**Kick-off: desk force-feedback arm with a hand exoskeleton**

We build to order for research and simulation labs. They want a device that lets a user feel virtual objects with the right hand: it pushes on the whole hand and holds back each finger. Expect 30 a year, each for a single customer.

**What it must do**
- Push the hand in any direction, but not twist it. The hand stays free to turn through at least 110° about each of three axes.
- Hold up 0.7 kg at the hand steadily, anywhere in reach. Sideways, give 10 N steadily at 510 mm from the arm's vertical centre line and 7 N at full reach.
- Bear 8.8 N at the hand, down or sideways.
- Cover an upright section of 250 x 250 mm, centred 510 mm out and swept through 110°. The arm stands at the desk's front edge, so part of this may lie below the desk top.
- With the power off, load the hand with less than 1 N.
- Hold each of the five digits back with 10 N, from flat hand to fist.
- Read the hand's position in steps of 0.15 mm or finer, and its angles in 0.2°.

**Limits**
- Hardware worn on the hand: 500 g without the glove. Everything but the cabinet: 12 kg.
- Base on the desk: 200 x 240 mm, held by M6 bolts.
- Dry indoor labs, 15 to 30 °C, hours of use a day.

**It must work with**
- The bought 22-sensor glove.
- Our control cabinet: eight current amplifiers, 48 V for the arm, 24 V for the fingers, 5 V at 3 A, and 37- and 25-pole D-sub cables (IEC 60807-3). A broken lead must read as "not enabled".

Labs must be able to change the wearing parts of the finger drives with hand tools.

Build cost: at most €15,000, without glove and cabinet.

**Design reasoning**

## What eight amplifiers have to do

Three amplifiers push the hand and five hold the digits. The hand's three rotations are therefore measured but not driven, which is what the brief wants. The user must move the arm without noticing it, so low friction and balance come before stiffness.

| Question | Chosen | Rejected, and why |
|---|---|---|
| Finger motors | In a box on the desk, pulling tendons through sheaths | On the hand: 5 x 170 g = 850 g, against 500 g allowed |
| Elbow motor | On the turret, with a lever and rod | At the elbow: 0.5 kg at 457 mm needs 1.7 kg more counterweight at 134.5 mm |
| Arm's own weight | Counterweight | Held by the motor: about 1.0 kg x 9.81 x 0.457 m = 4.5 Nm, which of the shoulder's steady 4.6 Nm leaves nothing for the hand |
| Reduction | Rope on a capstan | Direct drive: 0.437 Nm / 0.51 m = 0.9 N. Gears add tooth play and friction that the hand feels |
| Hand joint | Three axes that meet in the hand | A ball joint 100 mm off the hand's centre: a 10 N push twists the hand with 1 Nm |

## Reach, and the torque it asks for

The upper link is 457 mm long, and the hand's centre lies 382 mm from the elbow. The shoulder is 260 mm above the desk. Full reach is 725 mm.

| Axis | Needed steadily | Available steadily | Peak |
|---|---|---|---|
| Turret | 10 N x 0.51 m = 5.1 Nm | 0.437 x 13.0 = 5.7 Nm | 6.5 Nm |
| Shoulder | 6.9 N x 0.457 m + 0.14 = 3.3 Nm | 0.187 x 24.4 = 4.6 Nm | 8.1 Nm |
| Elbow | 6.9 N x 0.282 m + 0.10 = 2.0 Nm | 0.187 x 17.4 = 3.3 Nm | 5.7 Nm |

The 0.14 and 0.10 Nm are estimates of what the balance leaves over.

The turret's drum has a radius of 76 mm. With the other two axes' 0.187 Nm motor it would need 5.1 / 0.187 x 5.85 mm = 160 mm, far wider than the base, so the turret gets a stronger motor instead. Shoulder and elbow share one motor type, which serves the cost aim.

All three capstans are 11.2 mm across and take five wraps of 0.5 mm tungsten rope. At 12.5 mm the turret motor's peak would resist only 8.1 N at full reach, short of the 8.8 N asked for. A drum of 83 mm would cure that too, but it takes the motor 7 mm back, into the room of its leads. The price of the thinner capstan is 11% more motor friction at the hand. The motor's highest pull is 0.5 Nm / 5.85 mm = 85 N. The rope breaks at 385 N, 4.5 times as much before its preload, which has still to be set, and bends round 22 of its own diameters at each capstan.

## One weight for two links

The rod keeps a short prop behind the shoulder parallel to the forearm. The weight hangs on this prop, opposite the hand, and so follows both links in every pose. Its 3.4 kg at 134.5 mm balances 1.0 kg at the elbow. Six tungsten slugs make up 2.5 kg of it and keep the disc to 76 mm.

The rod is an 8 x 1 mm tube. A push of 8.8 N at 382 mm gives 3.4 Nm, and the forearm side's own weight about 2.0 Nm. With the arm stretched, the rod acts only 23.5 mm from the elbow pivot, so it carries 5.4 Nm / 23.5 mm = 230 N. It buckles at π²EI/L² = 465 N over 457 mm.

## Slender tubes under a side push

The upper tube is 12.7 mm across with a 2 mm wall. With 8.8 N sideways at the hand, its root sees 8.8 x 0.636 m = 5.6 Nm. That is 36 MPa on 157 mm³. Pressed down, it also bears the arm's own 1.0 kg: (8.8 + 9.8) N x 0.425 m = 7.9 Nm, or 50 MPa. 6061-T6 yields at 240 MPa and lasts in fatigue to about 95 MPa.

The elbow's bearings stand 22.9 mm apart, centre to centre, and share 8.8 x 0.382 m = 3.4 Nm, or 147 N each. The same force downwards at full reach loads the turret's pair, 26 mm apart, with 245 N each.

The gimbal arcs keep the same outside diameter but have a 1 mm wall, since the user moves their mass with every turn of the hand. The first gimbal hub is 26 mm high and the others 20 mm, because it lies 234 mm from the hand and the others 160 and 156 mm.

## Tendons over the back of the hand

Each finger motor winds a 0.6 mm tendon on a 6.35 mm spool: 44 mNm / 3.475 mm = 12.7 N. The tendon leaves its sheath at a tower over the knuckle, runs over a ball-bearing sheave and two grooved cams, and ends at a sling round the fingertip.

Each tower swivels 15° each way, so the fingers can spread. Its bracket slides 4 mm each way to suit the hand. A heel strap 60 mm behind the palm strap stops the tendons from lifting the back plate's tail.

## Thirty a year, without moulds

| Pieces | Material | Process | What it asks of the shape |
|---|---|---|---|
| Housing, base plate, platform, side plates, sectors, hubs, forks | Aluminium 6061-T6 | Milled, anodised | Rounded inside corners; housing open below |
| Upper tube | 6061-T6 | Sawn, reamed, cross-drilled | Straight |
| Forearm tube, gimbal arcs | 6061-T6 | Bent in T4, aged to T6, then reamed | Wide bends, straight ends |
| Parallel rod | 7075-T6 | Sawn tube | Straight |
| Spindle, shoulder shaft, capstans, weight discs, spools | Stainless 303 | Turned | Round; pockets and cross holes come after |
| Gimbal axles | 42CrMo4 | Turned | Diameters set by the bearings |
| Bearing spacers | 6061-T6 | Turned | Faced to suit each seat |
| Back plate, tower spines, cams | PA12 | Powder printed | Walls of 1 mm or more |
| Tower cheeks, finger links | 5052-H32 | Cut from sheet | Flat |
| Actuator tray and lid | 5052-H32 | Laser cut, bent | Two bends each |

A mould costing thousands of euros would be spread over only 150 tower spines a year, so the cost aim decides for printing.

Motors, encoders, ball bearings, slugs, rope crimps, connectors, buckle and glove are bought.

## Leads through a turning arm

Three encoder leads run outside the tubes under ties, with slack where they arch over the elbow. They join the two arm motors' leads and go down the spindle's 19 mm bore, near the axis, where the turret's rotation only twists them. A board in the base drives the long signal lines. The enable button pulls its line up to the fused 5 V, so a break in that circuit or a blown fuse reads as "not enabled".

On its way the enable line passes through two added cores in each of the six encoder leads, joined at the encoder's end. Without them a torn encoder lead, or its plug pulled off the board, would leave the arm enabled. Each plug on the board therefore has seven poles. At a 2.5 mm pitch six of them would take 6 x 19.9 = 119 mm of a 100 mm board, so their pitch is 2 mm.

## Building it and opening it again

1. Press the turret bearings into the housing, with their spacer between them. Fit the turret motor.
2. Build the turret with both sectors, lower it in and tighten the lock nut. Fit the capstans and arm motors, string the ropes, and close the floor.
3. Add rod, forearm, prop and weight, then the gimbal from the arm outwards.
4. Fit the finger linkages to the back plate, then build the actuator box and thread the tendons.

To change a tendon, take out the lid's four screws and loosen the spool's set screw, which stands above the rail. The spool then lifts out.

A sheath is changed together with its ferrules, once the tendon is out. Set screws hold them in rail and tower, each on a flat in the ferrule's shank, and in the plastic tower through a metal insert in a thicker wall; glue would tie the sheath to both for good.

To change a cam or sheave, take out the tendon, which runs under a bridge on each cam, then take the linkage off the back plate by its bracket's two screws. Each cam turns on tapped bushes with a screw from either side, and each sheave on a screw and nut, where rivets would have to be drilled out. With the screws out, the rear cam slides out between the cheeks, and the sheave after it. A new front cam comes with its strap sewn on. The cam screws' heads stand 1.4 mm off the sheet, no more than a rivet's, so the fingers keep their room; only the sheave's screw stands out 3 mm, on its nut's side.

## Check against the brief

- **Push any way, no twist:** met; three driven axes push, and the free axes meet in the hand.
- **Hold 0.7 kg:** met on motor ratings; 3.3 of 4.6 Nm and 2.0 of 3.3 Nm.
- **Sideways 10 N and 7 N:** 5.7 Nm gives 11.2 N at 510 mm and 7.9 N at 725 mm before friction, which may take about 10%. That leaves 10.1 and 7.1 N, and next to nothing for the motor's heat in a closed base at 30 °C, which has to be worked out; to be tested.
- **Bear 8.8 N:** met for strength, with 50 of 240 MPa in the upper tube. At full reach the turret motor resists 6.5 Nm / 0.725 m = 9.0 N at its peak, then gives way.
- **Workspace:** met. Even at 662 mm out the hand covers heights from -70 to +256 mm about the desk top. The turret turns 133°.
- **Hand rotation:** the stops allow 125° on each axis; free travel in every pose of the arm is to be tested.
- **Under 1 N with the power off:** the balance leaves an estimated 0.3 N each at shoulder and elbow, and friction adds to it. Sideways, 10% of the turret's 5.7 Nm would alone be 0.57 Nm / 0.51 m = 1.1 N, too much. Its friction without power must be worked out, and a motor with less drag fitted if that figure stands; to be tested.
- **10 N at each digit:** missed where the tendon meets the last phalanx at 40°: of the spool's 12.7 N, only 12.7 x sin 40° = 8.2 N acts across it. It takes 10 / sin 40° = 15.6 N plus the loss in sheath and cams, so a stronger finger motor or a higher front cam. The loss is to be tested; the sheaths' bends make this the least certain target.
- **Flat hand to fist:** to be tested on several hands.
- **Steps:** met. The coarsest is 2π x 725 / (4096 x 13.0) = 0.086 mm, and the gimbal reads 0.09°.
- **Worn mass, 500 g:** estimated at 365 to 465 g, some 15 g of it for screws in place of rivets and glue; to be weighed.
- **Total mass, 12 kg:** estimated at 9 to 10.5 kg; to be weighed. The housing's 3 mm side walls and the relieved base plate serve it.
- **Base, 200 x 240 mm:** met, 173 x 209 mm over the ears, with four holes for M6 bolts.
- **Lab conditions:** to be tested over full working days. No rubbing seals are fitted, which keeps friction low but rules out wet or dusty rooms.
- **Cabinet and glove:** met by the wiring: eight motors on eight amplifiers, at most 5.5 A over two 5 A pins, 0.9 + 0.2 = 1.1 A of the 3 A at 5 V, and the glove on its own lead.
- **Broken lead:** met for the enable and 5 V leads, and for an encoder lead of the arm that is torn through or pulled off the board. Missed for the motor leads, their 25-pole cable, the glove's lead and all leads of the finger motors, whose break does not change the enable line. That line must run in series through two added cores in each motor lead too, so that a torn lead or a plug pulled off the housing's wall opens it; the plugs there then need more poles, and the line a way to them from the board. How to catch a single broken core, or a plug pulled off an encoder or the turret motor, and how to bring the line to that cable, the glove and the finger motors' box, has still to be worked out.
- **Wearing parts of the finger drives:** met. Tendons, sheaths with their ferrules, cams and sheaves all come out with hex keys and a small spanner.
- **Cost:** not costed; the parts must be priced against the €15,000 before release. Printed parts, a shared arm motor and one outside size for the upper, forearm and gimbal tubes serve it.

Weak spots still open: under 8.8 N sideways the slender tubes give an estimated 14 mm with the hand 370 mm out and about 24 mm at full reach, so a virtual wall will feel soft from the side. The buyer must be asked how much give the labs can use; less needs wider tubes. The gimbal's trim weight offsets only about two thirds of the inner arc's moment, so a heavier one has to be tried. There is no take-up spring for a slack tendon, only guards that keep it in its groove.

The model below has no enable loop in the motor leads, their cable, the glove's lead or at the finger motors' box, and nothing in it catches a single broken core or a plug pulled off an encoder or the turret motor. I will not release it until both, and the pull on the fingers, are put right.

design.py (build123d, millimetres) builds the pieces and their assembly, and ends with product, the parts list, where each made piece names the folder of its shop programs. Its other words: bodies: what moves as one, the first standing still; joins: how the copies of a body hold; joints: a tree, each at 0 in the pose drawn; stops: copies that meet at the end of a range; loops: pins that close a linkage; couples: gears, screws, belts and cables; cables: drawn only; order: each copy with the way it comes from, and how far; show: about six seconds of the product at work; stands: false if it is held, hung or bolted down; mounted: what a wall, door or bench holds; edge: stands at a table's edge; yearly: how many are made in a year; spec: the ratings, loads, sizes and flows of such a product; drives: what moves each axis; tools: tool points with their payload. Part 1 of 4:

FILE: design.py
"""Desk haptic arm with a three-axis gimbal and a five-tendon exoskeleton for the right hand."""
import math
from functools import cache

from build123d import *


TURRET_YAW = -11.5
UPPER_RISE = 29  # upper link above level
FOREARM_LEAN = 24  # forearm tube ahead of plumb
GIMBAL_POSE = (72, 72, 62)  # each clamp against its hub's stub

# Threads and fits
PITCH = {1.6: 0.35, 2: 0.4, 2.5: 0.45, 3: 0.5, 4: 0.7, 5: 0.8, 6: 1}
CLEAR = {1.6: 1.8, 2: 2.4, 2.5: 2.9, 3: 3.4, 4: 4.5, 5: 5.5, 6: 6.6}
LEAD_IN = 0.3
GLUE_GAP, STUB_GAP, RAW_GAP = 0.1, 0.05, 0.2  # in a bored socket, a reamed one, and a drawn tube's bore
CROSS_PIN = 2  # a spring pin clocks each bonded joint and sets its length
PIN_GRIP, PIN_PLAY = 0.02, 0.02  # a dowel's hole is reamed so much under size; a pivot pin is f8, and slides into its eye and its bearings
DRILL_POINT = 0.3  # of the diameter

# Flanged ball bearings: bore, outside, width, flange, flange thickness
TURRET_BEARING = (25, 37, 7, 40, 1.5)
SHOULDER_BEARING = (10, 22, 6, 25, 1.5)
LEVER_BEARING = (8, 19, 6, 22, 1.5)
GIMBAL_BEARING = (8, 16, 5, 18, 1.1)
LINK_BEARING = (6, 15, 5, 17, 1.2)
PIVOT_BEARING = (4, 11, 4, 12.5, 1)
SEAT_GRIP, SEAT_PLAY, SHIM_T = 0.01, 0.01, 0.5  # outer rings are pressed in; inner rings slide on, and are clamped or bonded
SHIM_D = {4: 5.5, 6: 8, 8: 10, 10: 13, 25: 29}  # by bore: a shim touches the inner ring only
GRIND_STOCK = 0.1

# Base
BASE_HALF, BASE_FRONT, BASE_BACK, NOSE_R, BASE_H = 63, -7, 140, 40, 76
BEVEL_H, BEVEL_ANGLE = 8, 30
BASE_WALL, SIDE_WALL, BASE_ROOF, SKIRT, ROOM_R = 5, 3, 4, 1.5, 10
ROOM_FRONT, BOSS_BACK, BOSS_Z, CORNER_POST = 6, 46, 44, 16
BOSS_HALF, BOSS_POCKET_Z = 24, 61  # the boss is hollowed beside and behind the spindle
PLATE_T = 6
RELIEF, RELIEF_DEPTH = (-38, 38, -18, 126), 4  # the plate's underside is relieved, and stands on its rim
FRONT_EAR = [(10, -31), (54, -56), (61, -54), (72, -29), (58, 4), (30, 4)]
REAR_EAR = [(50, 121), (82, 124), (87, 140), (76, 154), (58, 150), (42, 132)]
DESK_HOLES = [(51, -36), (74, 140)]
BASE_SCREWS = [(54, -1), (55.5, 132.5)]
TIE_HOLES = [(21, 118), (31, 118)]
LAMP_Z, LAMP_D, LAMP_SPREAD = 9, 5, 20
LEGEND_Z, LEGEND_SPAN, LEGEND_T = (14, 19), 32, 0.5
SIGNAL_SOCKET, MOTOR_SOCKET = (59.1, 63.5, 24), (42.5, 47.04, 48)  # D-sub 37 and 25: cut-out, screw pitch, height
DSUB_CUT_H, DSUB_HOLE = 11.4, 3.1
BOARD_L, BOARD_W, BOARD_T, BOARD_Y, BOARD_LIFT = 100, 46, 1.6, 32, 6
BOARD_HOLES = [(x, y) for x in (-45, 45) for y in (-18, 18)]
ENCODER_PLUGS = [(16.2 * (k - 2.5), -8) for k in range(6)]
PANEL_PLUG, LINE_PLUG = (0, -17.5), (0, 16.5)

# Rope drives
ROPE_D, ROPE_GAP = 0.5, 0.7  # fine-strand tungsten, 385 N: 4.5 times the peak pull, on a capstan of 22 diameters
CAPSTAN_D, CAPSTAN_L, CAPSTAN_HUB_D, CAPSTAN_HUB_L, CAPSTAN_LIFT, CAPSTAN_PITCH, WRAPS = 11.2, 23, 14, 6, 2, 0.6, 5
DRUM_R, BIG_R, SMALL_R, ROPE_CORNER = 76, 142.5, 101.5, 4
ROPE_RISE = 2.6  # a sector's rope ends lie so far above and below its middle, in line with the capstan's thread
DRUM_C, BIG_C, SMALL_C = (r + ROPE_GAP + CAPSTAN_D / 2 for r in (DRUM_R, BIG_R, SMALL_R))
MOTOR_D, MOTOR_L, MOTOR_SHAFT, MOTOR_SHAFT_L, MOTOR_PILOT, MOTOR_PCD = 40, 60, 6, 25, 16, 22
TURRET_MOTOR_D, TURRET_MOTOR_L, TURRET_PILOT, TURRET_PCD = 60, 43, 22, 37
FAR_POCKET, NEAR_POCKET = 4, 7  # the arm motors sit so deep in their plate
MOTOR_SCREW_ANGLES = (0, 180, 240, 300)
MOTOR_NECK_D, MOTOR_NECK_L, MOTOR_RING_D, MOTOR_RING_L, ENCODER_TURN = 30, 11, 33, 5, 225
ENCODER_W, ENCODER_REACH, ENCODER_H, MOTOR_ENCODER_H = 30, 26, 18.3, 16
ENCODER_BASE, ENCODER_FLOOR, ENCODER_BORE, ENCODER_PCD = 3, 1.8, 11.1, 20.9  # HEDM-5540 base plate: three M1.6 screws, under the code wheel
COVER_HOLES, COVER_BOSS, COVER_SINK = [(ENCODER_REACH - 4, side * (ENCODER_W / 2 - 4)) for side in (1, -1)], 8, 1.5
WHEEL_D, WHEEL_Z, WHEEL_SCREW_Z, WHEEL_DISC = 13, (3.5, 12), 6.5, (25, 10, 0.8)  # the code wheel's hub, and its disc: diameter, height, thickness
STOP_PIN, BUFFER_D, BUFFER_BORE = 4, 7, 3.8

# Turret
PLATFORM_Z, PLATFORM_T = 80, 8
PLATFORM_TOP = PLATFORM_Z + PLATFORM_T
SPINDLE_BORE, SPINDLE_PILOT, SPINDLE_FLANGE, SPINDLE_FLANGE_T, SPINDLE_PCD, SPINDLE_END = 19, 24, 48, 3, 39, 33
TURRET_RANGE = 133
TURRET_STOP_R, TURRET_STOP_ANGLE, OVERTRAVEL = 48, 60, 3  # the steel pins meet only when the buffer is squeezed half flat
BUMPER_R, BUMPER_PIN, BUMPER_D, BUMPER_L, GROOVE_W, GROOVE_DEPTH = 35, 6, 14, 14, 15, 11  # the turret's buffer runs in a groove in the roof
DRUM_SKIRT, DRUM_SKIRT_R = 2, 68  # widens the rim under the rope
DRUM_Z = (PLATFORM_Z - DRUM_SKIRT + PLATFORM_TOP) / 2
ANCHOR_ANGLE, ANCHOR_BACK, ANCHOR_L, ANCHOR_T, ANCHOR_Z, ANCHOR_SCREW, JACK_RISE = 72, 12, 12, 7, (-3.5, 6), (2.8, -0.6), 2.9
ANCHOR_FLAT = DRUM_R + 0.3 - ANCHOR_T / 2  # the jack screw lies on the rim's tangent, so the rope leaves it straight
CLIP_AT, CLIP_TURN = (55, 22), 135
SHOULDER_Z = 260
CHEEK_IN, CHEEK_T, CHEEK_HALF, CHEEK_TOP_R, CHEEK_KNEE = 22, 12, 37, 11, -122
CHEEK_WINDOW = [(-4.5, -19), (-18, -80), (18, -80), (4.5, -19)]
CHEEK_FOOT = PLATFORM_TOP - SHOULDER_Z
CHEEK_SCREW, MID_SCREW, ACCESS_D, CHEEK_PORT = 29, 20, 29, (-29, -128)
MID_T, MID_HALF = 10, 24
SECTOR_T, SPOKE_W, EYE_W = 10, 9, 7
BIG_Z, BIG_SPAN, BIG_RIM, BIG_RIB = 7.7, 124, 10, (81, 87)
WEB_W, WEB_T, WEB_HOLES, SPOKE_HOLE = 20, (1.5, 6), [(75, -14), (122, -14)], 131  # the inner web passes under the stop's buffer
NOSE_L, NOSE_H = 15, 1.6  # the block at a spoke's tip brings the rope in line with its slider
BIG_STOP_R, BIG_STOP_ANGLE = 75, 16
SMALL_Z = -BIG_Z - 2 * SHOULDER_BEARING[4] - SHIM_T - SECTOR_T
SMALL_SPOKES, SMALL_SLOT, SMALL_WINDOW = (260, 350), (78, 94, 267, 349), (24, 69)
SMALL_STOP_R = 83
LEVER_Z, HEAD_Z, HEAD_R = -28, -34, 11.5  # bosses spread the lever's bearings, since the rod pushes beside them
FAR_RECESS = SHOULDER_BEARING[4] + SHIM_T - LEVER_Z - CHEEK_IN
HUB_TOP = CHEEK_IN - SHIM_T - SHOULDER_BEARING[4]
HUB_R, HUB_PILOT, HUB_SCREWS = 14, 26, (33, 40)
HUB_NECK, HUB_NECK_W, HUB_MOUTH, HUB_MOUTH_D, HUB_FLOOR, HUB_PIN = 24, 16, 32, 15.2, 12.5, 19  # the upper tube goes whole into a socket in the hub
LUG_R, LUG_T, SLIDER_R, SLIDER_L, SLIDER_W = 46, 6, 58, 22, 9
CRIMP_D, CRIMP_L, CRIMP_SEAT, ROPE_HOLE = 2, 4, 17, 0.8
ROPE_SCREW_ANGLES = (-9, 262)

# Linkage
UPPER_L, LEVER_L, TAIL_L = 457, 50, 134.5
TUBE_D, ROD_D, PROP_D = 12.7, 8, 10
TUBE_WALL, ARC_WALL, ROD_WALL = 2, 1, 1
SOCKET_D, ARC_SOCKET_D, STUB_L, SHORT_STUB = 10.5, 11, 20, 14  # the tubes' ends are reamed
STUB_D, ARC_STUB_D = SOCKET_D - STUB_GAP, ARC_SOCKET_D - STUB_GAP
UPPER_PIN, SHORT_PIN = 4, SHORT_STUB / 2  # cross pins, from a tube's end
ROD_STUB_D = ROD_D - 2 * ROD_WALL - RAW_GAP
EYE_R, BOSS_R, EYE_NECK, FORK_D, FORK_OFFSET = 6.5, 9.5, 12, 19, 18
FORK_GAP = EYE_W + 2 * (PIVOT_BEARING[4] + SHIM_T) + 0.1
ELBOW_EYE_W, ELBOW_GAP, ELBOW_W = 12, 14, 25.5  # the elbow's bearings stand wide apart, in the ears, to bear a side force at the hand
ELBOW_SLEEVE, TOP_SLEEVE, TOP_SOCKET = (-12, 14), 13, 10
COLLAR_D, COLLAR_W, COLLAR_SEAM = 14, 12, (-2.5, 0.5, 0.3)  # its seam: place, width, depth
LEVER_TOP = -COLLAR_W / 2 - SHIM_T - LEVER_BEARING[4]
PROP_BACK, PROP_SPIGOT, PROP_END, FOOT_T = 27, 8, 14, 12  # the prop stands behind its two pivots
CARRIER_Z, WEIGHT_SPIGOT, WEIGHT_SPIGOT_L, WEIGHT_SEAT_R = (-9, 11), 10, 12, 12
# The prop stays parallel to the forearm, so it and the weight copy the arm's shape at about a third of its size: the arm is balanced in every pose
WEIGHT_D, WEIGHT_T, WEIGHT_AT = 76, 28, (-41, 71)
SLUG_D, SLUG_L, SLUG_PCD, SLUGS = 24, 52, 50, 6  # tungsten balancing slugs inside the discs
PAD_D, PAD_T, STRETCH_PAD = 10, 4, (44, 12)  # stretched, the rod's collar lands on a pad on the hub's tail
FOLD_PAD, FOLD_LEAN, FOLD_LUG = 50, 13, (11, 6)  # folded, a pad under the carrier's lug lands on the rod: its place along the rod, the prop's lean, the lug's section

# Gimbal: three axes through one point in the hand
HAND_CENTRE, WRIST_TILT = (182, -336), 61.5  # from the elbow pivot, across and along the forearm tube
GIMBAL_R = (234, 160, 156)  # inner faces of the hubs
GIMBAL_HUB_D, GIMBAL_STUB_Z, GIMBAL_ROOT, GIMBAL_RECESS = 25, 9, 14, 1.3
HUB_HEIGHTS = (26, 20, 20)  # the first hub lies furthest from the hand, so its bearings stand wider apart
GIMBAL_STOPS, GIMBAL_PIN, GIMBAL_PIN_AT, GIMBAL_PIN_SEAT, TRACK_R, TRACK_DEPTH = (25, 150), 3, (10.5, 3.4), 7.1, 9.35, 3.8
CLAMP_TOP = -GIMBAL_BEARING[4] - SHIM_T
CLAMP_BACK, CLAMP_T, CLAMP_STUB_Z, CLAMP_SLIT, CLAMP_SCREW = 10, 13, -18, 10.5, (6.5, -5.5)
AXLE_END, AXLE_TIP_D, AXLE_TIP_L, AXLE_FLAT, AXLE_PIN = -11.5, 6, 12, 2.5, (0.6, -8.8)  # the pin lies off centre, so the axle goes in one way only
OUTER_ARC_R, INNER_ARC_R = 140, 114
NECK_R, NECK_BACK, NECK_STRAIGHT = 32, 12, 20  # the forearm's swan neck
TRIM_D, TRIM_L, TRIM_AT, TRIM_STEM = 28, 28, (-50, -21), 6
POST_LEAN, POST_FOOT, POST_W = 37, (49, 63, 41, 52), 17
POST_SCREWS, POST_PINS, POST_SPOT = [(53, 50), (59, 45)], [(58.5, 50.5), (53, 44.5)], (0, -14.5)

# Hand: x to the wrist, y to the little finger, z out of the back of the hand
PALM_W, PALM_H, PALM_TOP, WEBBING = 88, 40, 26, 1.5
PALM_STRAP, CUFF_AT, CUFF_TILT, CUFF_R, CUFF_L = (11, 29), (110, 0, 4), 29, 35, 34
BACK_Z, BACK_T = PALM_TOP + WEBBING, 3.5
BACK_OUTLINE = [(14, 43.5), (46, 43.5), (62, 36), (88, 33)]
BAR_R, BUCKLE_BARS, BUCKLE_SIDE = BACK_T / 2, (20, 13.2, 8), 2.5  # heights of the buckle's three bars
HEEL_AT, HEEL_W, HEEL_TILT, HOOK_GAP = 80.5, 12, 5, 0.2  # a second strap holds the plate's tail down against the tendons
PAD = (16, 80, 44)
FINGER_R, STRAP_T, STRAP_W, LOOP_W, STRAP_AT = 9.5, 1, 7, 7, 13
SADDLE_T = 1.2
STRAP_R, LOOP_R, LOOP_TOP_R, LOOP_RISE = FINGER_R + SADDLE_T / 2, FINGER_R, 7, 11.5  # the loop is a sling round the finger's pad, and lies in line with its tendon
TENDON_D, TENDON_EYE, EYE_FOOT = 0.6, 4, 0.6
EYE_HEIGHT = LOOP_RISE + LOOP_TOP_R + STRAP_T + (EYE_FOOT + TENDON_EYE) / 2
CAM_R, CAM_T, CAM_PIN_R, CAM_SPAN, CAM_TAIL_R, CAM_GROOVE = 55.5, 5.5, 50, (-54, 10), 10, 2
CAM_TAIL = CAM_SPAN[0] + math.degrees(math.asin(CAM_TAIL_R / (CAM_R - CAM_TAIL_R)))  # where the rim runs into the round tail
TENDON_SINK = CAM_GROOVE - TENDON_D / 2
TENDON_R = CAM_R - TENDON_SINK
REAR_KEEPER, FRONT_KEEPER, KEEPER = (-41, -37), (140, 150), (-0.5, 1.2)  # a bridge over each cam's groove: its angles, and its radii from the rim
SHEAVE_D, SHEAVE_ROOT, SHEAVE_W, SHEAVE_PIN = 12, 10, 4, 3  # V623 grooved bearing
SHEAVE_AT = (17, TENDON_R - (SHEAVE_ROOT + TENDON_D) / 2)
TOWER_GAP, TOWER_T, TOWER_BACK, HOOD = 6, 1.5, 31, (57.5, 63, 72, 118)
TOWER_RIVETS, CHEEK_HOLES, CHEEK_BACK = [(17.5, 11), (17, 36)], [(-23, 48.5), (4, 7)], 22
TOWER_FOOT, TOWER_SEAT, TOWER_SCREW, BRACKET_W, BRACKET_T, WASHER_T = -5, (19, 40.5), (33, 6.5), 20, 3, 0.5
TOWER_SLIDE = 4  # each way, in the slots of its bracket, to suit the hand
SWIVEL_X, SWIVEL_Y, SWIVEL_D, SWIVEL_L, TONGUE_R, TONGUE_END = 10, (2.5, 20), 3, 26, 3.25, 32  # each tower turns on an upright pin over the knuckle
SPREAD, SPREAD_PIN, SPREAD_PIN_L = 15, 2.5, 8  # each way, until a cheek meets the stop pin
SPREAD_STOP = SWIVEL_X + (TOWER_GAP - SPREAD_PIN) / 2 / math.sin(math.radians(SPREAD))
LINK_L, FRONT_PIN = 52, (20, 16)  # cam and link follow a first phalanx of up to 50 from the flat hand to the fist
FRONT_AT, FRONT_R, FRONT_BEAK = (0, 23), 23, 175  # the front cam stands over the last joint, so the tendon meets the last phalanx at 40 to 70 degrees
RIVET_D, BUSH_D, BUSH_PLAY, PIVOT_HOLE = 2.5, 4, 0.3, 2.7  # a tapped bush on each pivot takes a screw from either side, and keeps the cam free
FERRULE_GRIP = (27.5, 7.5)  # a set screw holds the tower's ferrule, through an insert in the wall over it: its place, and the wall's height over the sheath's axis
FERRULE_D, FERRULE_L, FERRULE_SHANK, SHEATH_D, RELIEF_D, RELIEF_L = 6, 6, 4, 3.5, 5, 25
# Each digit: cam pivot, turn of its plane (pitch, roll, splay, tilt), knuckle from the pivot, phalanges (length, droop), cam range
DIGITS = {
    "index": ((-3, -34, 39), (0, 0, 3, 0), (5, -31), ((40, 45), (27, 43), (20, 38)), (-41, 66)),
    "middle": ((-4, -11.5, 42), (0, 0, 1, 0), (4, -32), ((42, 32), (28, 100), (20, 135)), (-44, 64)),
    "ring": ((-1, 11.5, 40), (0, 0, -1, 0), (4, -31), ((40, 20), (27, 108), (19, 143)), (-37, 69)),
    "little": ((9, 34, 38), (0, 0, -3, 0), (3, -30), ((32, 25), (25, 112), (18, 147)), (-37, 59)),
    "thumb": ((88, -80, 3), (-31, 78, 0, -27), (-27, -50), ((23, 30), (24, 30), (14, 50)), (-12, 30)),
}
FIST = {name: 50 if name == "thumb" else 100 for name in DIGITS}  # the middle joint's full bend

# Actuator box, on the desk beside the arm
BOX_AT, BOX_L, BOX_D, BOX_H, BOX_T, BOX_BEND = (380, 70, 0), 170, 110, 100, 1.2, 2
RAIL_Z, RAIL_W, RAIL_T, STATION_PITCH = 75, 30, 10, 32
STATIONS = [STATION_PITCH * (k - 2) for k in range(5)]
RAIL_SCREWS = [STATION_PITCH * k for k in (-1.5, -0.5, 0.5, 1.5)]
LID_SCREWS, BOX_DESK_HOLES, BOX_SOCKET = (8, 22), [(-70, 75), (70, 75)], (59.1, 63.5, 30)
SMALL_MOTOR_D, SMALL_MOTOR_L, SMALL_SHAFT, SMALL_SHAFT_L, SMALL_PILOT, SMALL_PCD = 26, 57, 4, 15, 13, 17
SPOOL_D, SPOOL_FLANGE, SPOOL_Z = 6.35, 12, RAIL_T / 2
SPOOL_SIDE = (SPOOL_D + TENDON_D) / 2

UP, DOWN = (Align.CENTER, Align.CENTER, Align.MIN), (Align.CENTER, Align.CENTER, Align.MAX)
FLIP = Rot(180, 0, 0)


# Helpers: points, sketches and holes
def polar(r, angle, about=(0, 0)):
    return (about[0] + r * math.cos(math.radians(angle)), about[1] + r * math.sin(math.radians(angle)))


def turned(point, angle):
    return tuple(Vector(*point).rotate(Axis.Z, angle))[:2]


def both_sides(points):
    return [(side * x, y) for x, y in points for side in (1, -1)]


def seat(at, way=(0, 0, 1)):
    """A place on a face; its z points out of the material."""
    return Plane(tuple(at), z_dir=tuple(way)).location


def outline(points):
    """A polygon that faces up, whichever way its corners run."""
    points = [tuple(p) for p in points]
    if sum(a[0] * b[1] - a[1] * b[0] for a, b in zip(points, points[1:] + points[:1])) < 0:
        points.reverse()
    return Face(Wire.make_polygon(points))


def disc(r, at=(0, 0)):
    return Pos(*at) * Face(Wire.make_circle(r))


def strip(x0, x1, y0, y1, angle=0):
    return outline([turned(p, angle) for p in ((x0, y0), (x1, y0), (x1, y1), (x0, y1))])


def band(r0, r1, a0, a1):
    """A sector of a ring, anticlockwise from a0 to a1."""
    edges = [Edge.make_three_point_arc(*(polar(r1, a) for a in (a0, (a0 + a1) / 2, a1))), Edge.make_line(polar(r1, a1), polar(r0, a1))]
    if r0:
        edges.append(Edge.make_three_point_arc(*(polar(r0, a) for a in (a1, (a0 + a1) / 2, a0))))
    return Face(Wire([*edges, Edge.make_line(polar(r0, a0), polar(r1, a0))]))


def tangent(point, r, side, about=(0, 0)):
    """Where a line from the point touches the circle."""
    x, y = point[0] - about[0], point[1] - about[1]
    return polar(r, math.degrees(math.atan2(y, x) + side * math.acos(r / math.hypot(x, y))), about)


def common_tangent(a, b):
    """The angle at which a line leaves one circle, (centre, radius), and meets the next, going clockwise round both."""
    (p, r0), (q, r1) = a, b
    return math.degrees(math.atan2(q[1] - p[1], q[0] - p[0]) + math.acos(min(1, (r0 - r1) / math.dist(p, q))))


def nosed(points, r, about=(0, 0)):
    """A polygon, anticlockwise, that closes round a circle."""
    start, end = tangent(points[-1], r, 1, about), tangent(points[0], r, -1, about)
    a0, a1 = (math.degrees(math.atan2(p[1] - about[1], p[0] - about[0])) for p in (start, end))
    run = [end, *points, start]
    return Face(Wire([*(Edge.make_line(p, q) for p, q in zip(run, run[1:])), Edge.make_three_point_arc(start, polar(r, a0 + (a1 - a0) % 360 / 2, about), end)]))


def merged(*faces, less=(), within=None):
    with BuildSketch() as sketch:
        for face in faces:
            add(face)
        for face in less:
            add(face, mode=Mode.SUBTRACT)
        if within:
            add(within, mode=Mode.INTERSECT)
    return sketch.sketch.face()


def rounded(face, r, inside=False):
    """The face with its outside corners rounded, or its inside ones."""
    corners = []
    for vertex in face.vertices():
        at = Vector(vertex)
        ways = [e.tangent_at(0) if (e.position_at(0) - at).length < 1e-4 else -e.tangent_at(1) for e in face.edges() if min((e.position_at(k) - at).length for k in (0, 1)) < 1e-4]
        if len(ways) == 2 and (middle := ways[0] + ways[1]).length > 0.1 and face.is_inside(at + middle.normalized() * 0.05) != inside:
            corners.append(vertex)
    return face.fillet_2d(r, corners)


def slab(face, z0, z1, mode=Mode.ADD, on=Plane.XY):
    """Extrudes a sketch between two heights over a plane."""
    extrude(on.offset(z0) * face, z1 - z0, dir=on.z_dir, mode=mode)


def spun(profile, mode=Mode.ADD, at=Location()):
    """Revolves a list of (radius, z)."""
    add(at * Solid.revolve(Plane.XZ * outline(profile), 360, Axis.Z), mode=mode)


def bored(seats, d, depth, lead=0, point=False):
    mouth = [(d / 2 + lead, 0), (d / 2, -lead)] if lead else [(d / 2, 0)]
    tool = Solid.revolve(Plane.XZ * outline([(0, 0), *mouth, (d / 2, -depth), (0, -depth - point * DRILL_POINT * d)]), 360, Axis.Z)
    add([place * tool for place in seats], mode=Mode.SUBTRACT)


def tapped(seats, d, depth):
    """A blind thread, drilled three pitches deeper."""
    bored(seats, d, depth)
    bored(seats, d - PITCH[d], depth + 3 * PITCH[d], point=True)


def countersunk(seats, d, depth):
    bored(seats, CLEAR[d], depth, lead=(2.24 * d - CLEAR[d]) / 2)


def pin_seat(d):
    return round(d - PIN_GRIP, 2)


def seat_size(bearing):
    return round(bearing[1] - SEAT_GRIP, 2)


def bearing_seat(x, y, z0, z1, bearing):
    """A through seat, M7, with a lead-in at both ends."""
    r = seat_size(bearing) / 2
    spun([(0, z0), (r + LEAD_IN, z0), (r, z0 + LEAD_IN), (r, z1 - LEAD_IN), (r + LEAD_IN, z1), (0, z1)], Mode.SUBTRACT, Pos(x, y))


def stub(at, way, d, length, collar=0):
    """A spigot for a tube; with a collar of the tube's size behind it."""
    root = [(0, -collar), (TUBE_D / 2, -collar), (TUBE_D / 2, 0)] if collar else [(0, 0)]
    spun([*root, (d / 2, 0), (d / 2, length - LEAD_IN), (d / 2 - LEAD_IN, length), (0, length)], at=seat(at, way))


def cross_holes(*seats):
    """Holes right through, for spring pins; each seat is the middle of its pin."""
    bored([s * Pos(0, 0, 15) for s in seats], CROSS_PIN, 30)


def dsub_cutout(socket):  # IEC 60807-3 panel cut-out; its screw holes lie close beside it
    return rounded(strip(-socket[0] / 2, socket[0] / 2, -DSUB_CUT_H / 2, DSUB_CUT_H / 2), 3)


# Frames. The arm's: x to the rear, y up, z to the near side
TURRET = Rot(0, 0, TURRET_YAW)
ARM = TURRET * Pos(0, 0, SHOULDER_Z) * Plane.YZ.location
UPPER = ARM * Rot(0, 0, -UPPER_RISE)
LEVER = ARM * Rot(0, 0, -FOREARM_LEAN)
SKEW = Rot(0, 0, UPPER_RISE - FOREARM_LEAN)
FOREARM = UPPER * Pos(-UPPER_L, 0) * SKEW
PROP = UPPER * Pos(TAIL_L, 0) * SKEW
ROD = LEVER * Pos(0, LEVER_L) * SKEW.inverse()
NEXT_AXIS = Plane((0, 0, 0), x_dir=(0, 0, 1), z_dir=(1, 0, 0)).location
WRIST = Plane((*HAND_CENTRE, 0), x_dir=polar(1, WRIST_TILT), z_dir=polar(1, WRIST_TILT + 90)).location
AXES = [FOREARM * WRIST]
for angle in GIMBAL_POSE[:2]:
    AXES.append(AXES[-1] * Rot(0, 0, angle) * NEXT_AXIS)
HUBS = [axis * Pos(0, 0, r) for axis, r in zip(AXES, GIMBAL_R)]
CLAMPS = [hub * Rot(0, 0, angle) for hub, angle in zip(HUBS, GIMBAL_POSE)]
POST_TO_HAND = Pos(0, 0, -GIMBAL_R[2]) * Rot(0, 0, 180) * Rot(0, -POST_LEAN, 0)
HAND = CLAMPS[2] * POST_TO_HAND
CUFF = Pos(*CUFF_AT) * Rot(0, 90 + CUFF_TILT, 0)
BOX = Pos(*BOX_AT)
RAIL = BOX * Pos(0, BOX_T, RAIL_Z)


class Digit:
    """The places of one digit's linkage in the hand: x to the wrist, y away from the finger, z across it."""

    def __init__(self, pivot, turn, knuckle, phalanges, travel):
        pitch, roll, splay, tilt = turn
        self.tower = Pos(*pivot) * Rot(0, pitch, 0) * Rot(roll, 0, 0) * Rot(0, 0, splay) * Plane.XZ.location * Rot(0, 0, tilt)
        self.knuckle, self.phalanges, self.travel = self.tower * Pos(*knuckle), phalanges, travel
        self.joints = [(0, 0)]
        for length, droop in phalanges:
            self.joints.append(polar(-length, droop, self.joints[-1]))
        saddle = Pos(*knuckle) * Pos(*self.joints[1]) * Rot(0, 0, phalanges[1][1]) * Pos(-STRAP_AT, 0)
        self.saddle, self.middle, self.curl = self.tower * saddle, self.knuckle * Pos(*self.joints[1]), phalanges[1][1] - phalanges[0][1]
        self.front = tuple((saddle * Pos(*FRONT_AT)).position)[:2]
        tip = (knuckle[0] + self.joints[3][0], knuckle[1] + self.joints[3][1])
        loop = Pos(*tip) * Rot(0, 0, common_tangent((tip, 0), (self.front, FRONT_R - TENDON_SINK)) - 180)
        self.loop, self.eye = self.tower * loop, tuple((loop * Pos(0, EYE_HEIGHT)).position)[:2]
        self.swivel, self.sheave = self.tower * seat((SWIVEL_X, SWIVEL_Y[0], 0), (0, 1, 0)), self.tower * Pos(*SHEAVE_AT)
        front = (saddle * Pos(*FRONT_PIN)).position
        spread = math.acos((CAM_PIN_R ** 2 + front.length ** 2 - LINK_L ** 2) / (2 * CAM_PIN_R * front.length))
        self.cam_angle = math.degrees(math.atan2(front.Y, front.X) - spread) % 360
        self.cam = self.tower * Rot(0, 0, self.cam_angle)
        rear = polar(CAM_PIN_R, self.cam_angle)
        self.link = self.tower * Pos(*rear) * Rot(0, 0, math.degrees(math.atan2(front.Y - rear[1], front.X - rear[0])))


DIGIT = {name: Digit(*sizes) for name, sizes in DIGITS.items()}

# Seats of screws and pins, each in its own piece
BASE_SEATS = [seat((x, y, 0), (0, 0, -1)) for x, y in both_sides(BASE_SCREWS)]
LAMP_SEATS = [Rot(0, 0, k * LAMP_SPREAD) * Plane.XZ.location * Pos(0, LAMP_Z, NOSE_R) for k in (-1, 0, 1)]
SOCKET_SEATS = [Plane((0, BASE_BACK, s[2]), x_dir=(1, 0, 0), z_dir=(0, 1, 0)).location for s in (SIGNAL_SOCKET, MOTOR_SOCKET)]
MOTOR_SEATS = [Pos(*polar(MOTOR_PCD / 2, a)) for a in MOTOR_SCREW_ANGLES]
DRUM_MOTOR = Pos(0, DRUM_C, BASE_H - BASE_ROOF) * Rot(0, 0, 180)
TURRET_MOTOR_HOLES = [polar(TURRET_PCD / 2, 30 + 120 * k) for k in range(3)]
ROOF_SEATS = [DRUM_MOTOR * Pos(*p, BASE_ROOF) for p in TURRET_MOTOR_HOLES]
BUMPER_SEAT = Pos(0, BUMPER_R, PLATFORM_Z) * FLIP
BUFFER_ANGLE = TURRET_STOP_ANGLE + TURRET_RANGE / 2 + OVERTRAVEL + 2 * math.degrees(math.asin(STOP_PIN / 2 / TURRET_STOP_R))
BASE_STOPS = [Pos(*polar(TURRET_STOP_R, side * BUFFER_ANGLE - 90), BASE_H) for side in (1, -1)]
PLATFORM_STOPS = [Pos(*polar(TURRET_STOP_R, side * TURRET_STOP_ANGLE - 90), PLATFORM_Z) * FLIP for side in (1, -1)]
SPINDLE_SEATS = [Pos(*polar(SPINDLE_PCD / 2, 45 + 90 * k), PLATFORM_Z) * FLIP for k in range(4)]
FOOT_SEATS = [Pos(x, side * y, PLATFORM_Z) * FLIP for x, y in ((CHEEK_IN + CHEEK_T / 2, CHEEK_SCREW), (0, MID_SCREW), (-CHEEK_IN - CHEEK_T / 2, CHEEK_SCREW)) for side in (1, -1)]
# The second anchor is upside down: in the capstan's right-hand thread the rope comes high from the first, and leaves low
ANCHOR_TANGENTS = [Rot(0, 0, 90 + side * ANCHOR_ANGLE) * Pos(ANCHOR_FLAT, 0, DRUM_Z) * Rot(90 + 90 * side, 0, 0) for side in (-1, 1)]
ANCHORS = [place * Pos(0, -ANCHOR_BACK) for place in ANCHOR_TANGENTS]
ANCHOR_SEATS = [seat((ANCHOR_T, side * ANCHOR_SCREW[0], ANCHOR_SCREW[1]), (1, 0, 0)) for side in (1, -1)]
JACK_SEAT = seat((ANCHOR_T / 2, -ANCHOR_L / 2, JACK_RISE), (0, -1, 0))
BIG_STOPS = [polar(BIG_STOP_R, 270 + side * BIG_STOP_ANGLE) for side in (-1, 1)]
HUB_SEATS = [Pos(*polar(r, -BIG_SPAN), BIG_Z + SECTOR_T) for r in HUB_SCREWS]
# A slider lies on a spoke's outer edge: x along the spoke, y away from it
SLIDERS = [Pos(0, 0, BIG_Z + SECTOR_T / 2) * Rot(0, 0, -BIG_SPAN) * FLIP * Pos(0, SPOKE_W / 2 + SLIDER_W / 2),
           Pos(0, 0, SMALL_Z + SECTOR_T / 2) * Rot(0, 0, SMALL_SPOKES[1]) * Pos(0, SPOKE_W / 2 + SLIDER_W / 2)]
LUG_SEAT = seat((LUG_R, 0, 0), (-1, 0, 0))
SLIDER_ROPE = Pos(0, NOSE_H + ROPE_D / 2 - SLIDER_W / 2, -ROPE_RISE) * Rot(0, -90, 0)
ROPE_SEATS = [seat((*polar(r, a), z + SECTOR_T / 2 + side * ROPE_RISE), (*polar(1, a), 0)) for r, z, a, side in zip((BIG_R, SMALL_R), (BIG_Z, SMALL_Z), ROPE_SCREW_ANGLES, (-1, 1))]
FORK_PINS = [Pos(-FORK_OFFSET, sum(ELBOW_SLEEVE) / 2), Pos(-FORK_OFFSET, (TOP_SOCKET - TOP_SLEEVE) / 2)]
STUB_PINS = [seat((GIMBAL_ROOT + SHORT_PIN, 0, z), (0, -1, 0)) for z in (GIMBAL_STUB_Z, CLAMP_STUB_Z)]
COLLAR_PIN = seat((0, 0, 0), (0, -1, 0))
FOLD_SEAT = Pos(0, LEVER_L) * Rot(0, 0, -FOLD_LEAN) * Pos(-FOLD_PAD, ROD_D / 2 + PAD_T)
SLUG_SEATS = [Pos(*polar(SLUG_PCD / 2, 360 / SLUGS * k), WEIGHT_T) for k in range(SLUGS)]
CLAMP_SEATS = [seat((side * CLAMP_SCREW[0], -CLAMP_T / 2, CLAMP_SCREW[1]), (0, -1, 0)) for side in (1, -1)]
AXLE_PIN_SEAT = seat((AXLE_PIN[0], 0, AXLE_PIN[1]), (0, -1, 0))
ENCODER_SEATS = [Pos(*polar(ENCODER_PCD / 2, 120 * k)) for k in range(3)]
POST_SEATS = [seat((x, -CLAMP_T / 2, z), (0, -1, 0)) for x, z in POST_SCREWS]
POST_PIN_SEATS = [seat((x, 2.5, z), (0, -1, 0)) for x, z in POST_PINS]
TOWER_SEATS = [seat((TOWER_SCREW[0], TOWER_FOOT, side * TOWER_SCREW[1]), (0, 1, 0)) for side in (1, -1)]
SPREAD_SEAT = seat((SPREAD_STOP, SWIVEL_Y[0], 0), (0, 1, 0))
TOWER_MOUTH = Plane((TOWER_BACK, TENDON_R, 0), x_dir=(0, 1, 0), z_dir=(1, 0, 0)).location  # x points to the ferrule's set screw, here and in the rail
TOWER_GRIP = seat((FERRULE_GRIP[0], TENDON_R + FERRULE_GRIP[1], 0), (0, 1, 0))
RAIL_GRIPS = [Pos(x + SPOOL_SIDE, FERRULE_L / 2, RAIL_T) for x in STATIONS]
RAIL_MOUTHS = [Plane((x + SPOOL_SIDE, 0, SPOOL_Z), x_dir=(0, 0, 1), z_dir=(0, -1, 0)).location for x in STATIONS]
RAIL_SEATS = [seat((x, 0, RAIL_T / 2), (0, -1, 0)) for x in RAIL_SCREWS]
LID_SEATS = [seat((side * BOX_L / 2, y, RAIL_T / 2), (side, 0, 0)) for side in (1, -1) for y in LID_SCREWS]
SMALL_MOTOR_SEATS = [Pos(x + side * SMALL_PCD / 2, RAIL_W / 2, RAIL_T) for x in STATIONS for side in (1, -1)]


# Base
def base_outline(inset=0):
    face = nosed([(BASE_HALF, BASE_FRONT), (BASE_HALF, BASE_BACK), (-BASE_HALF, BASE_BACK), (-BASE_HALF, BASE_FRONT)], NOSE_R)
    return Face(face.outer_wire().offset_2d(-inset)) if inset else face


def plate_outline():
    ears = [rounded(outline([(side * x, y) for x, y in ear]), 4) for ear in (FRONT_EAR, REAR_EAR) for side in (1, -1)]
    return merged(base_outline(SKIRT + 0.3), *ears)


def make_base_plate():
    with BuildPart() as plate:
        slab(plate_outline(), 0, PLATE_T)
        slab(rounded(strip(*RELIEF), ROOM_R), 0, RELIEF_DEPTH, Mode.SUBTRACT)
        bored([Pos(x, y, PLATE_T) for x, y in both_sides(DESK_HOLES)], CLEAR[6], PLATE_T)  # M6 desk bolts
        countersunk(BASE_SEATS, 4, PLATE_T)
        bored([Pos(x, BOARD_Y + y, PLATE_T) for x, y in BOARD_HOLES], 3, PLATE_T)
    return plate.part


def make_housing():
    def room(front, wall):
        x, y = BASE_HALF - wall, BASE_BACK - BASE_WALL
        post = [(x, y - CORNER_POST + wall - BASE_WALL), (BASE_HALF - BASE_WALL - CORNER_POST, y)]
        return rounded(outline([(x, front), *post, *((-u, v) for u, v in post[::-1]), (-x, front)]), ROOM_R)
    boss = merged(disc(BOSS_HALF), strip(-BOSS_HALF, BOSS_HALF, -BOSS_HALF, 0))
    ends = [90 + side * (TURRET_RANGE / 2 - math.degrees((GROOVE_W - BUMPER_D) / 2 / BUMPER_R)) for side in (-1, 1)]
    with BuildPart() as housing:
        slab(base_outline(), 0, BASE_H - BEVEL_H)
        extrude(Pos(0, 0, BASE_H - BEVEL_H) * base_outline(), BEVEL_H, taper=BEVEL_ANGLE)
        slab(Face(plate_outline().outer_wire().offset_2d(0.3)), 0, PLATE_T, Mode.SUBTRACT)
        slab(merged(room(ROOM_FRONT, SIDE_WALL), disc(NOSE_R - 4)), 0, BOSS_Z, Mode.SUBTRACT)
        slab(rounded(merged(room(ROOM_FRONT, SIDE_WALL), less=[boss]), ROOM_R), 0, BOSS_POCKET_Z, Mode.SUBTRACT)
        slab(room(BOSS_BACK, BASE_WALL), 0, BASE_H - BASE_ROOF, Mode.SUBTRACT)
        slab(merged(band(BUMPER_R - GROOVE_W / 2, BUMPER_R + GROOVE_W / 2, *ends), *(disc(GROOVE_W / 2, polar(BUMPER_R, a)) for a in ends)), BASE_H - GROOVE_DEPTH, BASE_H, Mode.SUBTRACT)
        bored([Pos(0, 0, BASE_H)], TURRET_BEARING[3] + 1, 2)
        bearing_seat(0, 0, BOSS_Z, BASE_H - 2, TURRET_BEARING)
        bored([DRUM_MOTOR * Pos(0, 0, BASE_ROOF)], TURRET_PILOT, BASE_ROOF)
        countersunk(ROOF_SEATS, 4, BASE_ROOF)
        bored([Pos(*p, BASE_H) for p in TIE_HOLES], CLEAR[3], BASE_ROOF)
        bored(BASE_STOPS, pin_seat(STOP_PIN), 6, point=True)
        tapped([s * Pos(0, 0, -PLATE_T) for s in BASE_SEATS], 4, 9)
        bored(LAMP_SEATS, LAMP_D + GLUE_GAP, 6)
        for place, socket in zip(SOCKET_SEATS, (SIGNAL_SOCKET, MOTOR_SOCKET)):
            slab(dsub_cutout(socket), -BASE_WALL, 0, Mode.SUBTRACT, Plane(place))
            bored([place * Pos(side * socket[1] / 2, 0) for side in (1, -1)], 3, BASE_WALL)
    return housing.part


def make_interface_board():  # line drivers for the six encoders, and the lamps' resistors
    with BuildPart() as board:
        slab(strip(-BOARD_L / 2, BOARD_L / 2, -BOARD_W / 2, BOARD_W / 2), 0, BOARD_T)
        bored([Pos(x, y, BOARD_T) for x, y in BOARD_HOLES], 3.2, BOARD_T)
    return board.part


# Turret
SPINDLE_THREAD, TURRET_SEAT_L = (SPINDLE_END, BOSS_Z), BASE_H - 2 - BOSS_Z
SPINDLE_SHOULDER = BASE_H - 2 + TURRET_BEARING[4]
SPINDLE_R = (TURRET_BEARING[0] - SEAT_PLAY) / 2
SPINDLE_PROFILE = [(SPINDLE_R - 1, SPINDLE_END), (SPINDLE_R, SPINDLE_END + 1), (SPINDLE_R, SPINDLE_SHOULDER), (14, SPINDLE_SHOULDER),
                   (14, PLATFORM_Z - SPINDLE_FLANGE_T), (SPINDLE_FLANGE / 2, PLATFORM_Z - SPINDLE_FLANGE_T), (SPINDLE_FLANGE / 2, PLATFORM_Z),
                   (SPINDLE_PILOT / 2 - 0.025, PLATFORM_Z), (SPINDLE_PILOT / 2 - 0.025, PLATFORM_Z + 3 - LEAD_IN), (SPINDLE_PILOT / 2 - 0.025 - LEAD_IN, PLATFORM_Z + 3)]


def make_spindle():  # hollow for the harness, M25 x 1.5 for the lock nut
    with BuildPart() as spindle:
        spun([(SPINDLE_BORE / 2, SPINDLE_END), *SPINDLE_PROFILE, (SPINDLE_BORE / 2, PLATFORM_Z + 3)])
        countersunk([s * Pos(0, 0, SPINDLE_FLANGE_T) for s in SPINDLE_SEATS], 3, SPINDLE_FLANGE_T)
    return spindle.part


def make_platform():  # its rim is the drum of the first axis; each anchor's flat ends with the anchor, to leave a spanner room at the jack nut
    edge = [(CHEEK_IN + CHEEK_T, -CHEEK_HALF), turned((ANCHOR_FLAT, 0.5 - ANCHOR_BACK - ANCHOR_L / 2), 90 - ANCHOR_ANGLE), (2 * DRUM_R, 2 * DRUM_R)]
    notch = Rot(0, 0, 90 - ANCHOR_ANGLE) * rounded(strip(ANCHOR_FLAT, 2 * DRUM_R, -DRUM_R, 6.2 + ANCHOR_L / 2 - ANCHOR_BACK), 6.2)
    plan = merged(disc(DRUM_R), less=[notch, Rot(0, 180, 0) * notch], within=outline(edge + [(-x, y) for x, y in edge[::-1]]))
    with BuildPart() as platform:
        slab(plan, PLATFORM_Z, PLATFORM_TOP)
        slab(merged(plan, less=[disc(DRUM_SKIRT_R)]), PLATFORM_Z - DRUM_SKIRT, PLATFORM_Z)
        bored([Pos(0, 0, PLATFORM_Z) * FLIP], SPINDLE_PILOT, PLATFORM_T, LEAD_IN)
        bored(SPINDLE_SEATS, 3, PLATFORM_T)
        countersunk(FOOT_SEATS, 4, PLATFORM_T)
        bored(PLATFORM_STOPS, pin_seat(STOP_PIN), 5.5, point=True)
        bored([BUMPER_SEAT], pin_seat(BUMPER_PIN), PLATFORM_T, LEAD_IN)
        tapped([place * s * Pos(0, 0, -ANCHOR_T) for place in ANCHORS for s in ANCHOR_SEATS], 2.5, 6.5)
    return platform.part


def make_rope_anchor():  # the turret's rope passes through a hollow jack screw to its crimp; backing the screw out tightens it
    with BuildPart() as anchor:
        slab(strip(0, ANCHOR_T, -ANCHOR_L / 2, ANCHOR_L / 2), *ANCHOR_Z)
        bored(ANCHOR_SEATS, CLEAR[2.5], ANCHOR_T)
        bored([JACK_SEAT], 2.5, ANCHOR_L)
    return anchor.part


def side_plate(motor, access, near):
    """The motor passes through one hole; the other gives way to the second motor's screws and capstan."""
    with BuildPart() as plate:
        slab(nosed([(-CHEEK_HALF, CHEEK_KNEE), (-CHEEK_HALF, CHEEK_FOOT), (CHEEK_HALF, CHEEK_FOOT), (CHEEK_HALF, CHEEK_KNEE)], CHEEK_TOP_R), 0, CHEEK_T)
        slab(rounded(outline(CHEEK_WINDOW), 3.5), 0, CHEEK_T, Mode.SUBTRACT)
        if not near:
            bored([Pos(0, 0, CHEEK_T)], 2 * HUB_R + 3, FAR_RECESS)  # room for the lever's boss
        bored([FLIP if near else Pos(0, 0, CHEEK_T - FAR_RECESS)], SHOULDER_BEARING[0], CHEEK_T, LEAD_IN)
        bored([Pos(0, -motor, CHEEK_T)], MOTOR_D + 1, CHEEK_T)
        bored([Pos(0, -access, CHEEK_T)], ACCESS_D, CHEEK_T)
        bored([Pos(*CHEEK_PORT, CHEEK_T)], 8, CHEEK_T)
        if near:
            bored([Pos(*p, CHEEK_T) for p in BIG_STOPS], pin_seat(STOP_PIN), CHEEK_T)
        tapped([seat((side * CHEEK_SCREW, CHEEK_FOOT, CHEEK_T / 2), (0, -1, 0)) for side in (1, -1)], 4, 10)
    return plate.part


def make_near_plate():
    return side_plate(SMALL_C, BIG_C, True)


def make_far_plate():
    return side_plate(BIG_C, SMALL_C, False)


def make_motor_plate():
    with BuildPart() as plate:
        arch = rounded(strip(-11, 11, CHEEK_FOOT - 10, CHEEK_FOOT + 7), 5.5)  # cable way into the spindle
        shoulders = [(-MID_HALF, 14 - SMALL_C), (-MID_HALF, CHEEK_FOOT), (MID_HALF, CHEEK_FOOT), (MID_HALF, 14 - SMALL_C)]
        slab(merged(nosed(shoulders, 7, (0, -SMALL_STOP_R)), less=[arch]), -MID_T / 2, MID_T / 2)
        bored([Pos(0, -SMALL_C, MID_T / 2)], MOTOR_D + 0.5, NEAR_POCKET)
        bored([Pos(0, -BIG_C, -MID_T / 2) * FLIP], MOTOR_D + 0.5, FAR_POCKET)
        for centre in (SMALL_C, BIG_C):
            face = Pos(0, -centre, MID_T / 2)
            bored([face], MOTOR_PILOT, MID_T)
            bored([face * s for s in MOTOR_SEATS], CLEAR[3], MID_T)
        bored([Pos(0, -SMALL_STOP_R, MID_T / 2)], pin_seat(STOP_PIN), MID_T)
        tapped([seat((side * MID_SCREW, CHEEK_FOOT, 0), (0, -1, 0)) for side in (1, -1)], 4, 10)
    return plate.part


SHAFT_HALF, SHAFT_R, SHAFT_THREAD = CHEEK_IN + CHEEK_T - 0.2, (SHOULDER_BEARING[0] - SEAT_PLAY) / 2, 11
SHAFT_PROFILE = [(SHAFT_R - 0.5, -SHAFT_HALF), (SHAFT_R, 0.5 - SHAFT_HALF), (SHAFT_R, SHAFT_HALF - 0.5), (SHAFT_R - 0.5, SHAFT_HALF)]


def make_shoulder_shaft():  # ground, and shorter than the turret is wide: its screws clamp plates, shims, inner rings and spacers solid
    with BuildPart() as shaft:
        spun([(0, -SHAFT_HALF), *SHAFT_PROFILE, (0, SHAFT_HALF)])
        tapped([Pos(0, 0, SHAFT_HALF), FLIP * Pos(0, 0, SHAFT_HALF)], 6, SHAFT_THREAD)
    return shaft.part


# Spacers between inner rings: the bearing, and the length of its seat. Each is faced to suit that seat, so that the clamped pair has no play
SPACERS = {"Shoulder": (SHOULDER_BEARING, HUB_TOP + BIG_Z), "Lever": (SHOULDER_BEARING, SMALL_Z + SECTOR_T - LEVER_Z), "Turret": (TURRET_BEARING, TURRET_SEAT_L)}
SPACER_PLAY, SPACER_FLANGE = 0.1, 2


def spacer_profile(bearing, seat_length):
    """The flange keeps it centred in the seat until the shaft is in."""
    r, half = SHIM_D[bearing[0]] / 2, seat_length / 2 - bearing[2] + bearing[4]
    side = [(r, -half), (r, -SPACER_FLANGE / 2), (bearing[1] / 2 - LEAD_IN, -SPACER_FLANGE / 2)]
    return side + [(x, -z) for x, z in side[::-1]]


def bearing_spacer(bearing, seat_length):
    profile, r = spacer_profile(bearing, seat_length), (bearing[0] + SPACER_PLAY) / 2
    with BuildPart() as spacer:
        spun([(r, profile[0][1]), *profile, (r, profile[-1][1])])
    return spacer.part


def make_shoulder_spacer():
    return bearing_spacer(*SPACERS["Shoulder"])


def make_lever_spacer():
    return bearing_spacer(*SPACERS["Lever"])


def make_turret_spacer():
    return bearing_spacer(*SPACERS["Turret"])


CAPSTAN_PROFILE = [(CAPSTAN_HUB_D / 2 - LEAD_IN, 0), (CAPSTAN_HUB_D / 2, LEAD_IN), (CAPSTAN_HUB_D / 2, CAPSTAN_HUB_L), (CAPSTAN_D / 2, CAPSTAN_HUB_L),
                   (CAPSTAN_D / 2, CAPSTAN_L - 0.5), (CAPSTAN_D / 2 - 0.5, CAPSTAN_L)]
CAPSTAN_SEAT = seat((CAPSTAN_HUB_D / 2, 0, CAPSTAN_HUB_L / 2), (1, 0, 0))


def make_capstan():  # set flush with the shaft's end; a fine right-hand thread in the drum, left plain here, guides the rope's five wraps
    with BuildPart() as capstan:
        spun([(MOTOR_SHAFT / 2, 0), *CAPSTAN_PROFILE, (MOTOR_SHAFT / 2, CAPSTAN_L)])
        bored([CAPSTAN_SEAT], 3, CAPSTAN_HUB_D / 2)
    return capstan.part


def spoke(angle, length, width=SPOKE_W):
    return strip(0, length, -width / 2, width / 2, angle)


def window(r0, r1, a0, a1, *webs):
    """The opening between two spokes."""
    return rounded(merged(band(r0, r1, a0, a1), less=[spoke(a0, r1 + 5), spoke(a1, r1 + 5), *webs]), 3.5)


def sector_blank(r, a0, a1, side):
    """The rope runs round the rim's first end (side -1) or its last, so that spoke has a block with a rounded corner."""
    angle, top = a1 if side > 0 else a0, side * (SPOKE_W / 2 + NOSE_H)
    block = outline([turned(p, angle) for p in ((r - NOSE_L - 2 * NOSE_H, side * SPOKE_W / 2), (r - NOSE_L, top), (r + 5, top), (r + 5, 0), (r - NOSE_L, 0))])
    face = merged(band(0, r, a0, a1), spoke(a0, r + 5), spoke(a1, r + 5), block, within=disc(r))
    return face.fillet_2d(ROPE_CORNER, [face.vertices().sort_by_distance(turned((r, top), angle))[0]])

def make_shoulder_sector():  # the rear spoke is in line with the upper tube, and carries the prop
    top, windows = BIG_Z + SECTOR_T, [(HUB_R + 5, BIG_RIB[0], -BIG_SPAN, 0), (BIG_RIB[1], BIG_R - BIG_RIM, -BIG_SPAN, 0)]
    with BuildPart() as sector:
        lug = strip(LUG_R, LUG_R + LUG_T, -SPOKE_W / 2 - SLIDER_W, 0, -BIG_SPAN)
        blank = merged(sector_blank(BIG_R, -BIG_SPAN, 0, -1), less=[strip(TAIL_L + 1, BIG_R, 0, BOSS_R)])
        slab(rounded(merged(blank, disc(HUB_R + 1.5), disc(BOSS_R, (TAIL_L, 0)), lug), 1.6, inside=True), BIG_Z, top)
        for opening, web, hole in zip(windows, WEB_T, WEB_HOLES):
            slab(window(*opening, strip(-HUB_R, BIG_R, -WEB_W, 0)), BIG_Z, top, Mode.SUBTRACT)
            slab(window(*opening, disc(BOSS_R + 1, (TAIL_L, 0))), BIG_Z + web, top, Mode.SUBTRACT)
            bored([Pos(*hole, BIG_Z + web)], CLEAR[4], web)
        bored([Pos(*polar(SPOKE_HOLE, -BIG_SPAN), top)], CLEAR[3], SECTOR_T)
        bored([Pos(0, 0, BIG_Z) * FLIP], HUB_PILOT, SECTOR_T, LEAD_IN)
        bearing_seat(TAIL_L, 0, BIG_Z, top, LINK_BEARING)
        bored(HUB_SEATS, CLEAR[3], SECTOR_T)
        bored(HUB_SEATS, 6, 3.2)
        bored([SLIDERS[0] * LUG_SEAT], CLEAR[4], LUG_T)
        tapped(ROPE_SEATS[:1], 3, 7)
    return sector.part


def make_elbow_sector():  # in one piece with the lever that pushes the rod
    top = SMALL_Z + SECTOR_T
    with BuildPart() as sector:
        lever, head = strip(-EYE_R - 0.5, EYE_R + 0.5, 0, LEVER_L), disc(HEAD_R, (0, LEVER_L))
        lug = strip(LUG_R, LUG_R + LUG_T, 0, SPOKE_W / 2 + SLIDER_W, SMALL_SPOKES[1])
        slab(rounded(merged(sector_blank(SMALL_R, *SMALL_SPOKES, 1), disc(HUB_R), lever, head, lug), 1.6, inside=True), SMALL_Z, top)
        slab(disc(HUB_R), LEVER_Z, SMALL_Z)
        for z0, z1 in ((HEAD_Z, SMALL_Z), (top, LEVER_TOP)):
            slab(disc(HEAD_R - 0.3, (0, LEVER_L)), z0, z1)
        slab(window(*SMALL_WINDOW, *SMALL_SPOKES), SMALL_Z, top, Mode.SUBTRACT)
        slab(rounded(band(*SMALL_SLOT), 3.6), SMALL_Z, top, Mode.SUBTRACT)
        bearing_seat(0, 0, LEVER_Z, top, SHOULDER_BEARING)
        bearing_seat(0, LEVER_L, HEAD_Z, LEVER_TOP, LEVER_BEARING)
        bored([SLIDERS[1] * LUG_SEAT], CLEAR[4], LUG_T)
        tapped(ROPE_SEATS[1:], 3, 7)
    return sector.part


def make_rope_slider():  # the rope runs straight in to its crimp; a screw draws the slider along the spoke, and a nut locks it
    with BuildPart() as slider:
        slab(strip(0, SLIDER_L, -SLIDER_W / 2, SLIDER_W / 2), -SLIDER_W / 2, SLIDER_W / 2)
        tapped([seat((0, 0, 0), (-1, 0, 0))], 4, 12)
        bored([SLIDER_ROPE], CRIMP_D + 0.1, CRIMP_SEAT, point=True)
        bored([SLIDER_ROPE], ROPE_HOLE, SLIDER_L)
    return slider.part


def make_shoulder_hub():
    with BuildPart() as hub:
        body = merged(disc(HUB_R), strip(-HUB_NECK, 0, -HUB_NECK_W / 2, HUB_NECK_W / 2))
        slab(rounded(body, 3.2, inside=True), -BIG_Z, BIG_Z)
        foot = turned((HUB_SCREWS[0] - 4, -SPOKE_W / 2), -BIG_SPAN)
        web = outline([(0, 0), (foot[0], 0), foot])
        end, height = STRETCH_PAD[0] + PAD_D / 2 + 1, STRETCH_PAD[1]
        tail = outline([(0, 3 - HUB_R), (end, SPOKE_W / 2), (end, height), (0, height)])  # carries the stop for the stretched arm
        slab(rounded(merged(body, tail), 3.2, inside=True), -PAD_D / 2, BIG_Z)
        tab = merged(body, tail, web, spoke(-BIG_SPAN, HUB_SCREWS[1]), disc(SPOKE_W / 2, polar(HUB_SCREWS[1], -BIG_SPAN)))
        slab(rounded(tab, 3.2, inside=True), 0.5, BIG_Z)
        stub((0, 0, BIG_Z), (0, 0, 1), HUB_PILOT - STUB_GAP, HUB_TOP - BIG_Z)
        stub((-HUB_NECK, 0, 0), (-1, 0, 0), HUB_MOUTH_D, HUB_MOUTH - HUB_NECK)
        bored([seat((-HUB_MOUTH, 0, 0), (-1, 0, 0))], TUBE_D + GLUE_GAP, HUB_MOUTH - HUB_FLOOR, LEAD_IN)
        cross_holes(Pos(-HUB_PIN, 0))
        bearing_seat(0, 0, -BIG_Z, HUB_TOP, SHOULDER_BEARING)
        bored([s * Pos(0, 0, -SECTOR_T) for s in HUB_SEATS], 3, BIG_Z - 0.5)
    return hub.part


# Linkage
UPPER_TUBE_L, ROD_TUBE_L = UPPER_L - HUB_FLOOR - 0.5 - EYE_NECK, UPPER_L + TAIL_L - 2 * EYE_NECK
UPPER_PINS = [seat((0, 0, z), (-1, 0, 0)) for z in (UPPER_PIN, UPPER_L - EYE_NECK - HUB_PIN)]
ROD_PINS = [seat((0, 0, SHORT_PIN), (-1, 0, 0)), seat((0, 0, UPPER_L - EYE_NECK), (0, 1, 0)), seat((0, 0, ROD_TUBE_L - SHORT_PIN), (-1, 0, 0))]


def straight_tube(d, wall, length):
    with BuildPart() as tube:
        Cylinder(d / 2, length, align=UP)
        Hole(d / 2 - wall)
    return tube.part


def make_upper_tube():  # only the elbow's end is reamed; the root keeps its whole wall
    with BuildPart() as tube:
        add(straight_tube(TUBE_D, TUBE_WALL, UPPER_TUBE_L))
        bored([FLIP], SOCKET_D, STUB_L + 1, point=True)
        cross_holes(*UPPER_PINS)
    return tube.part
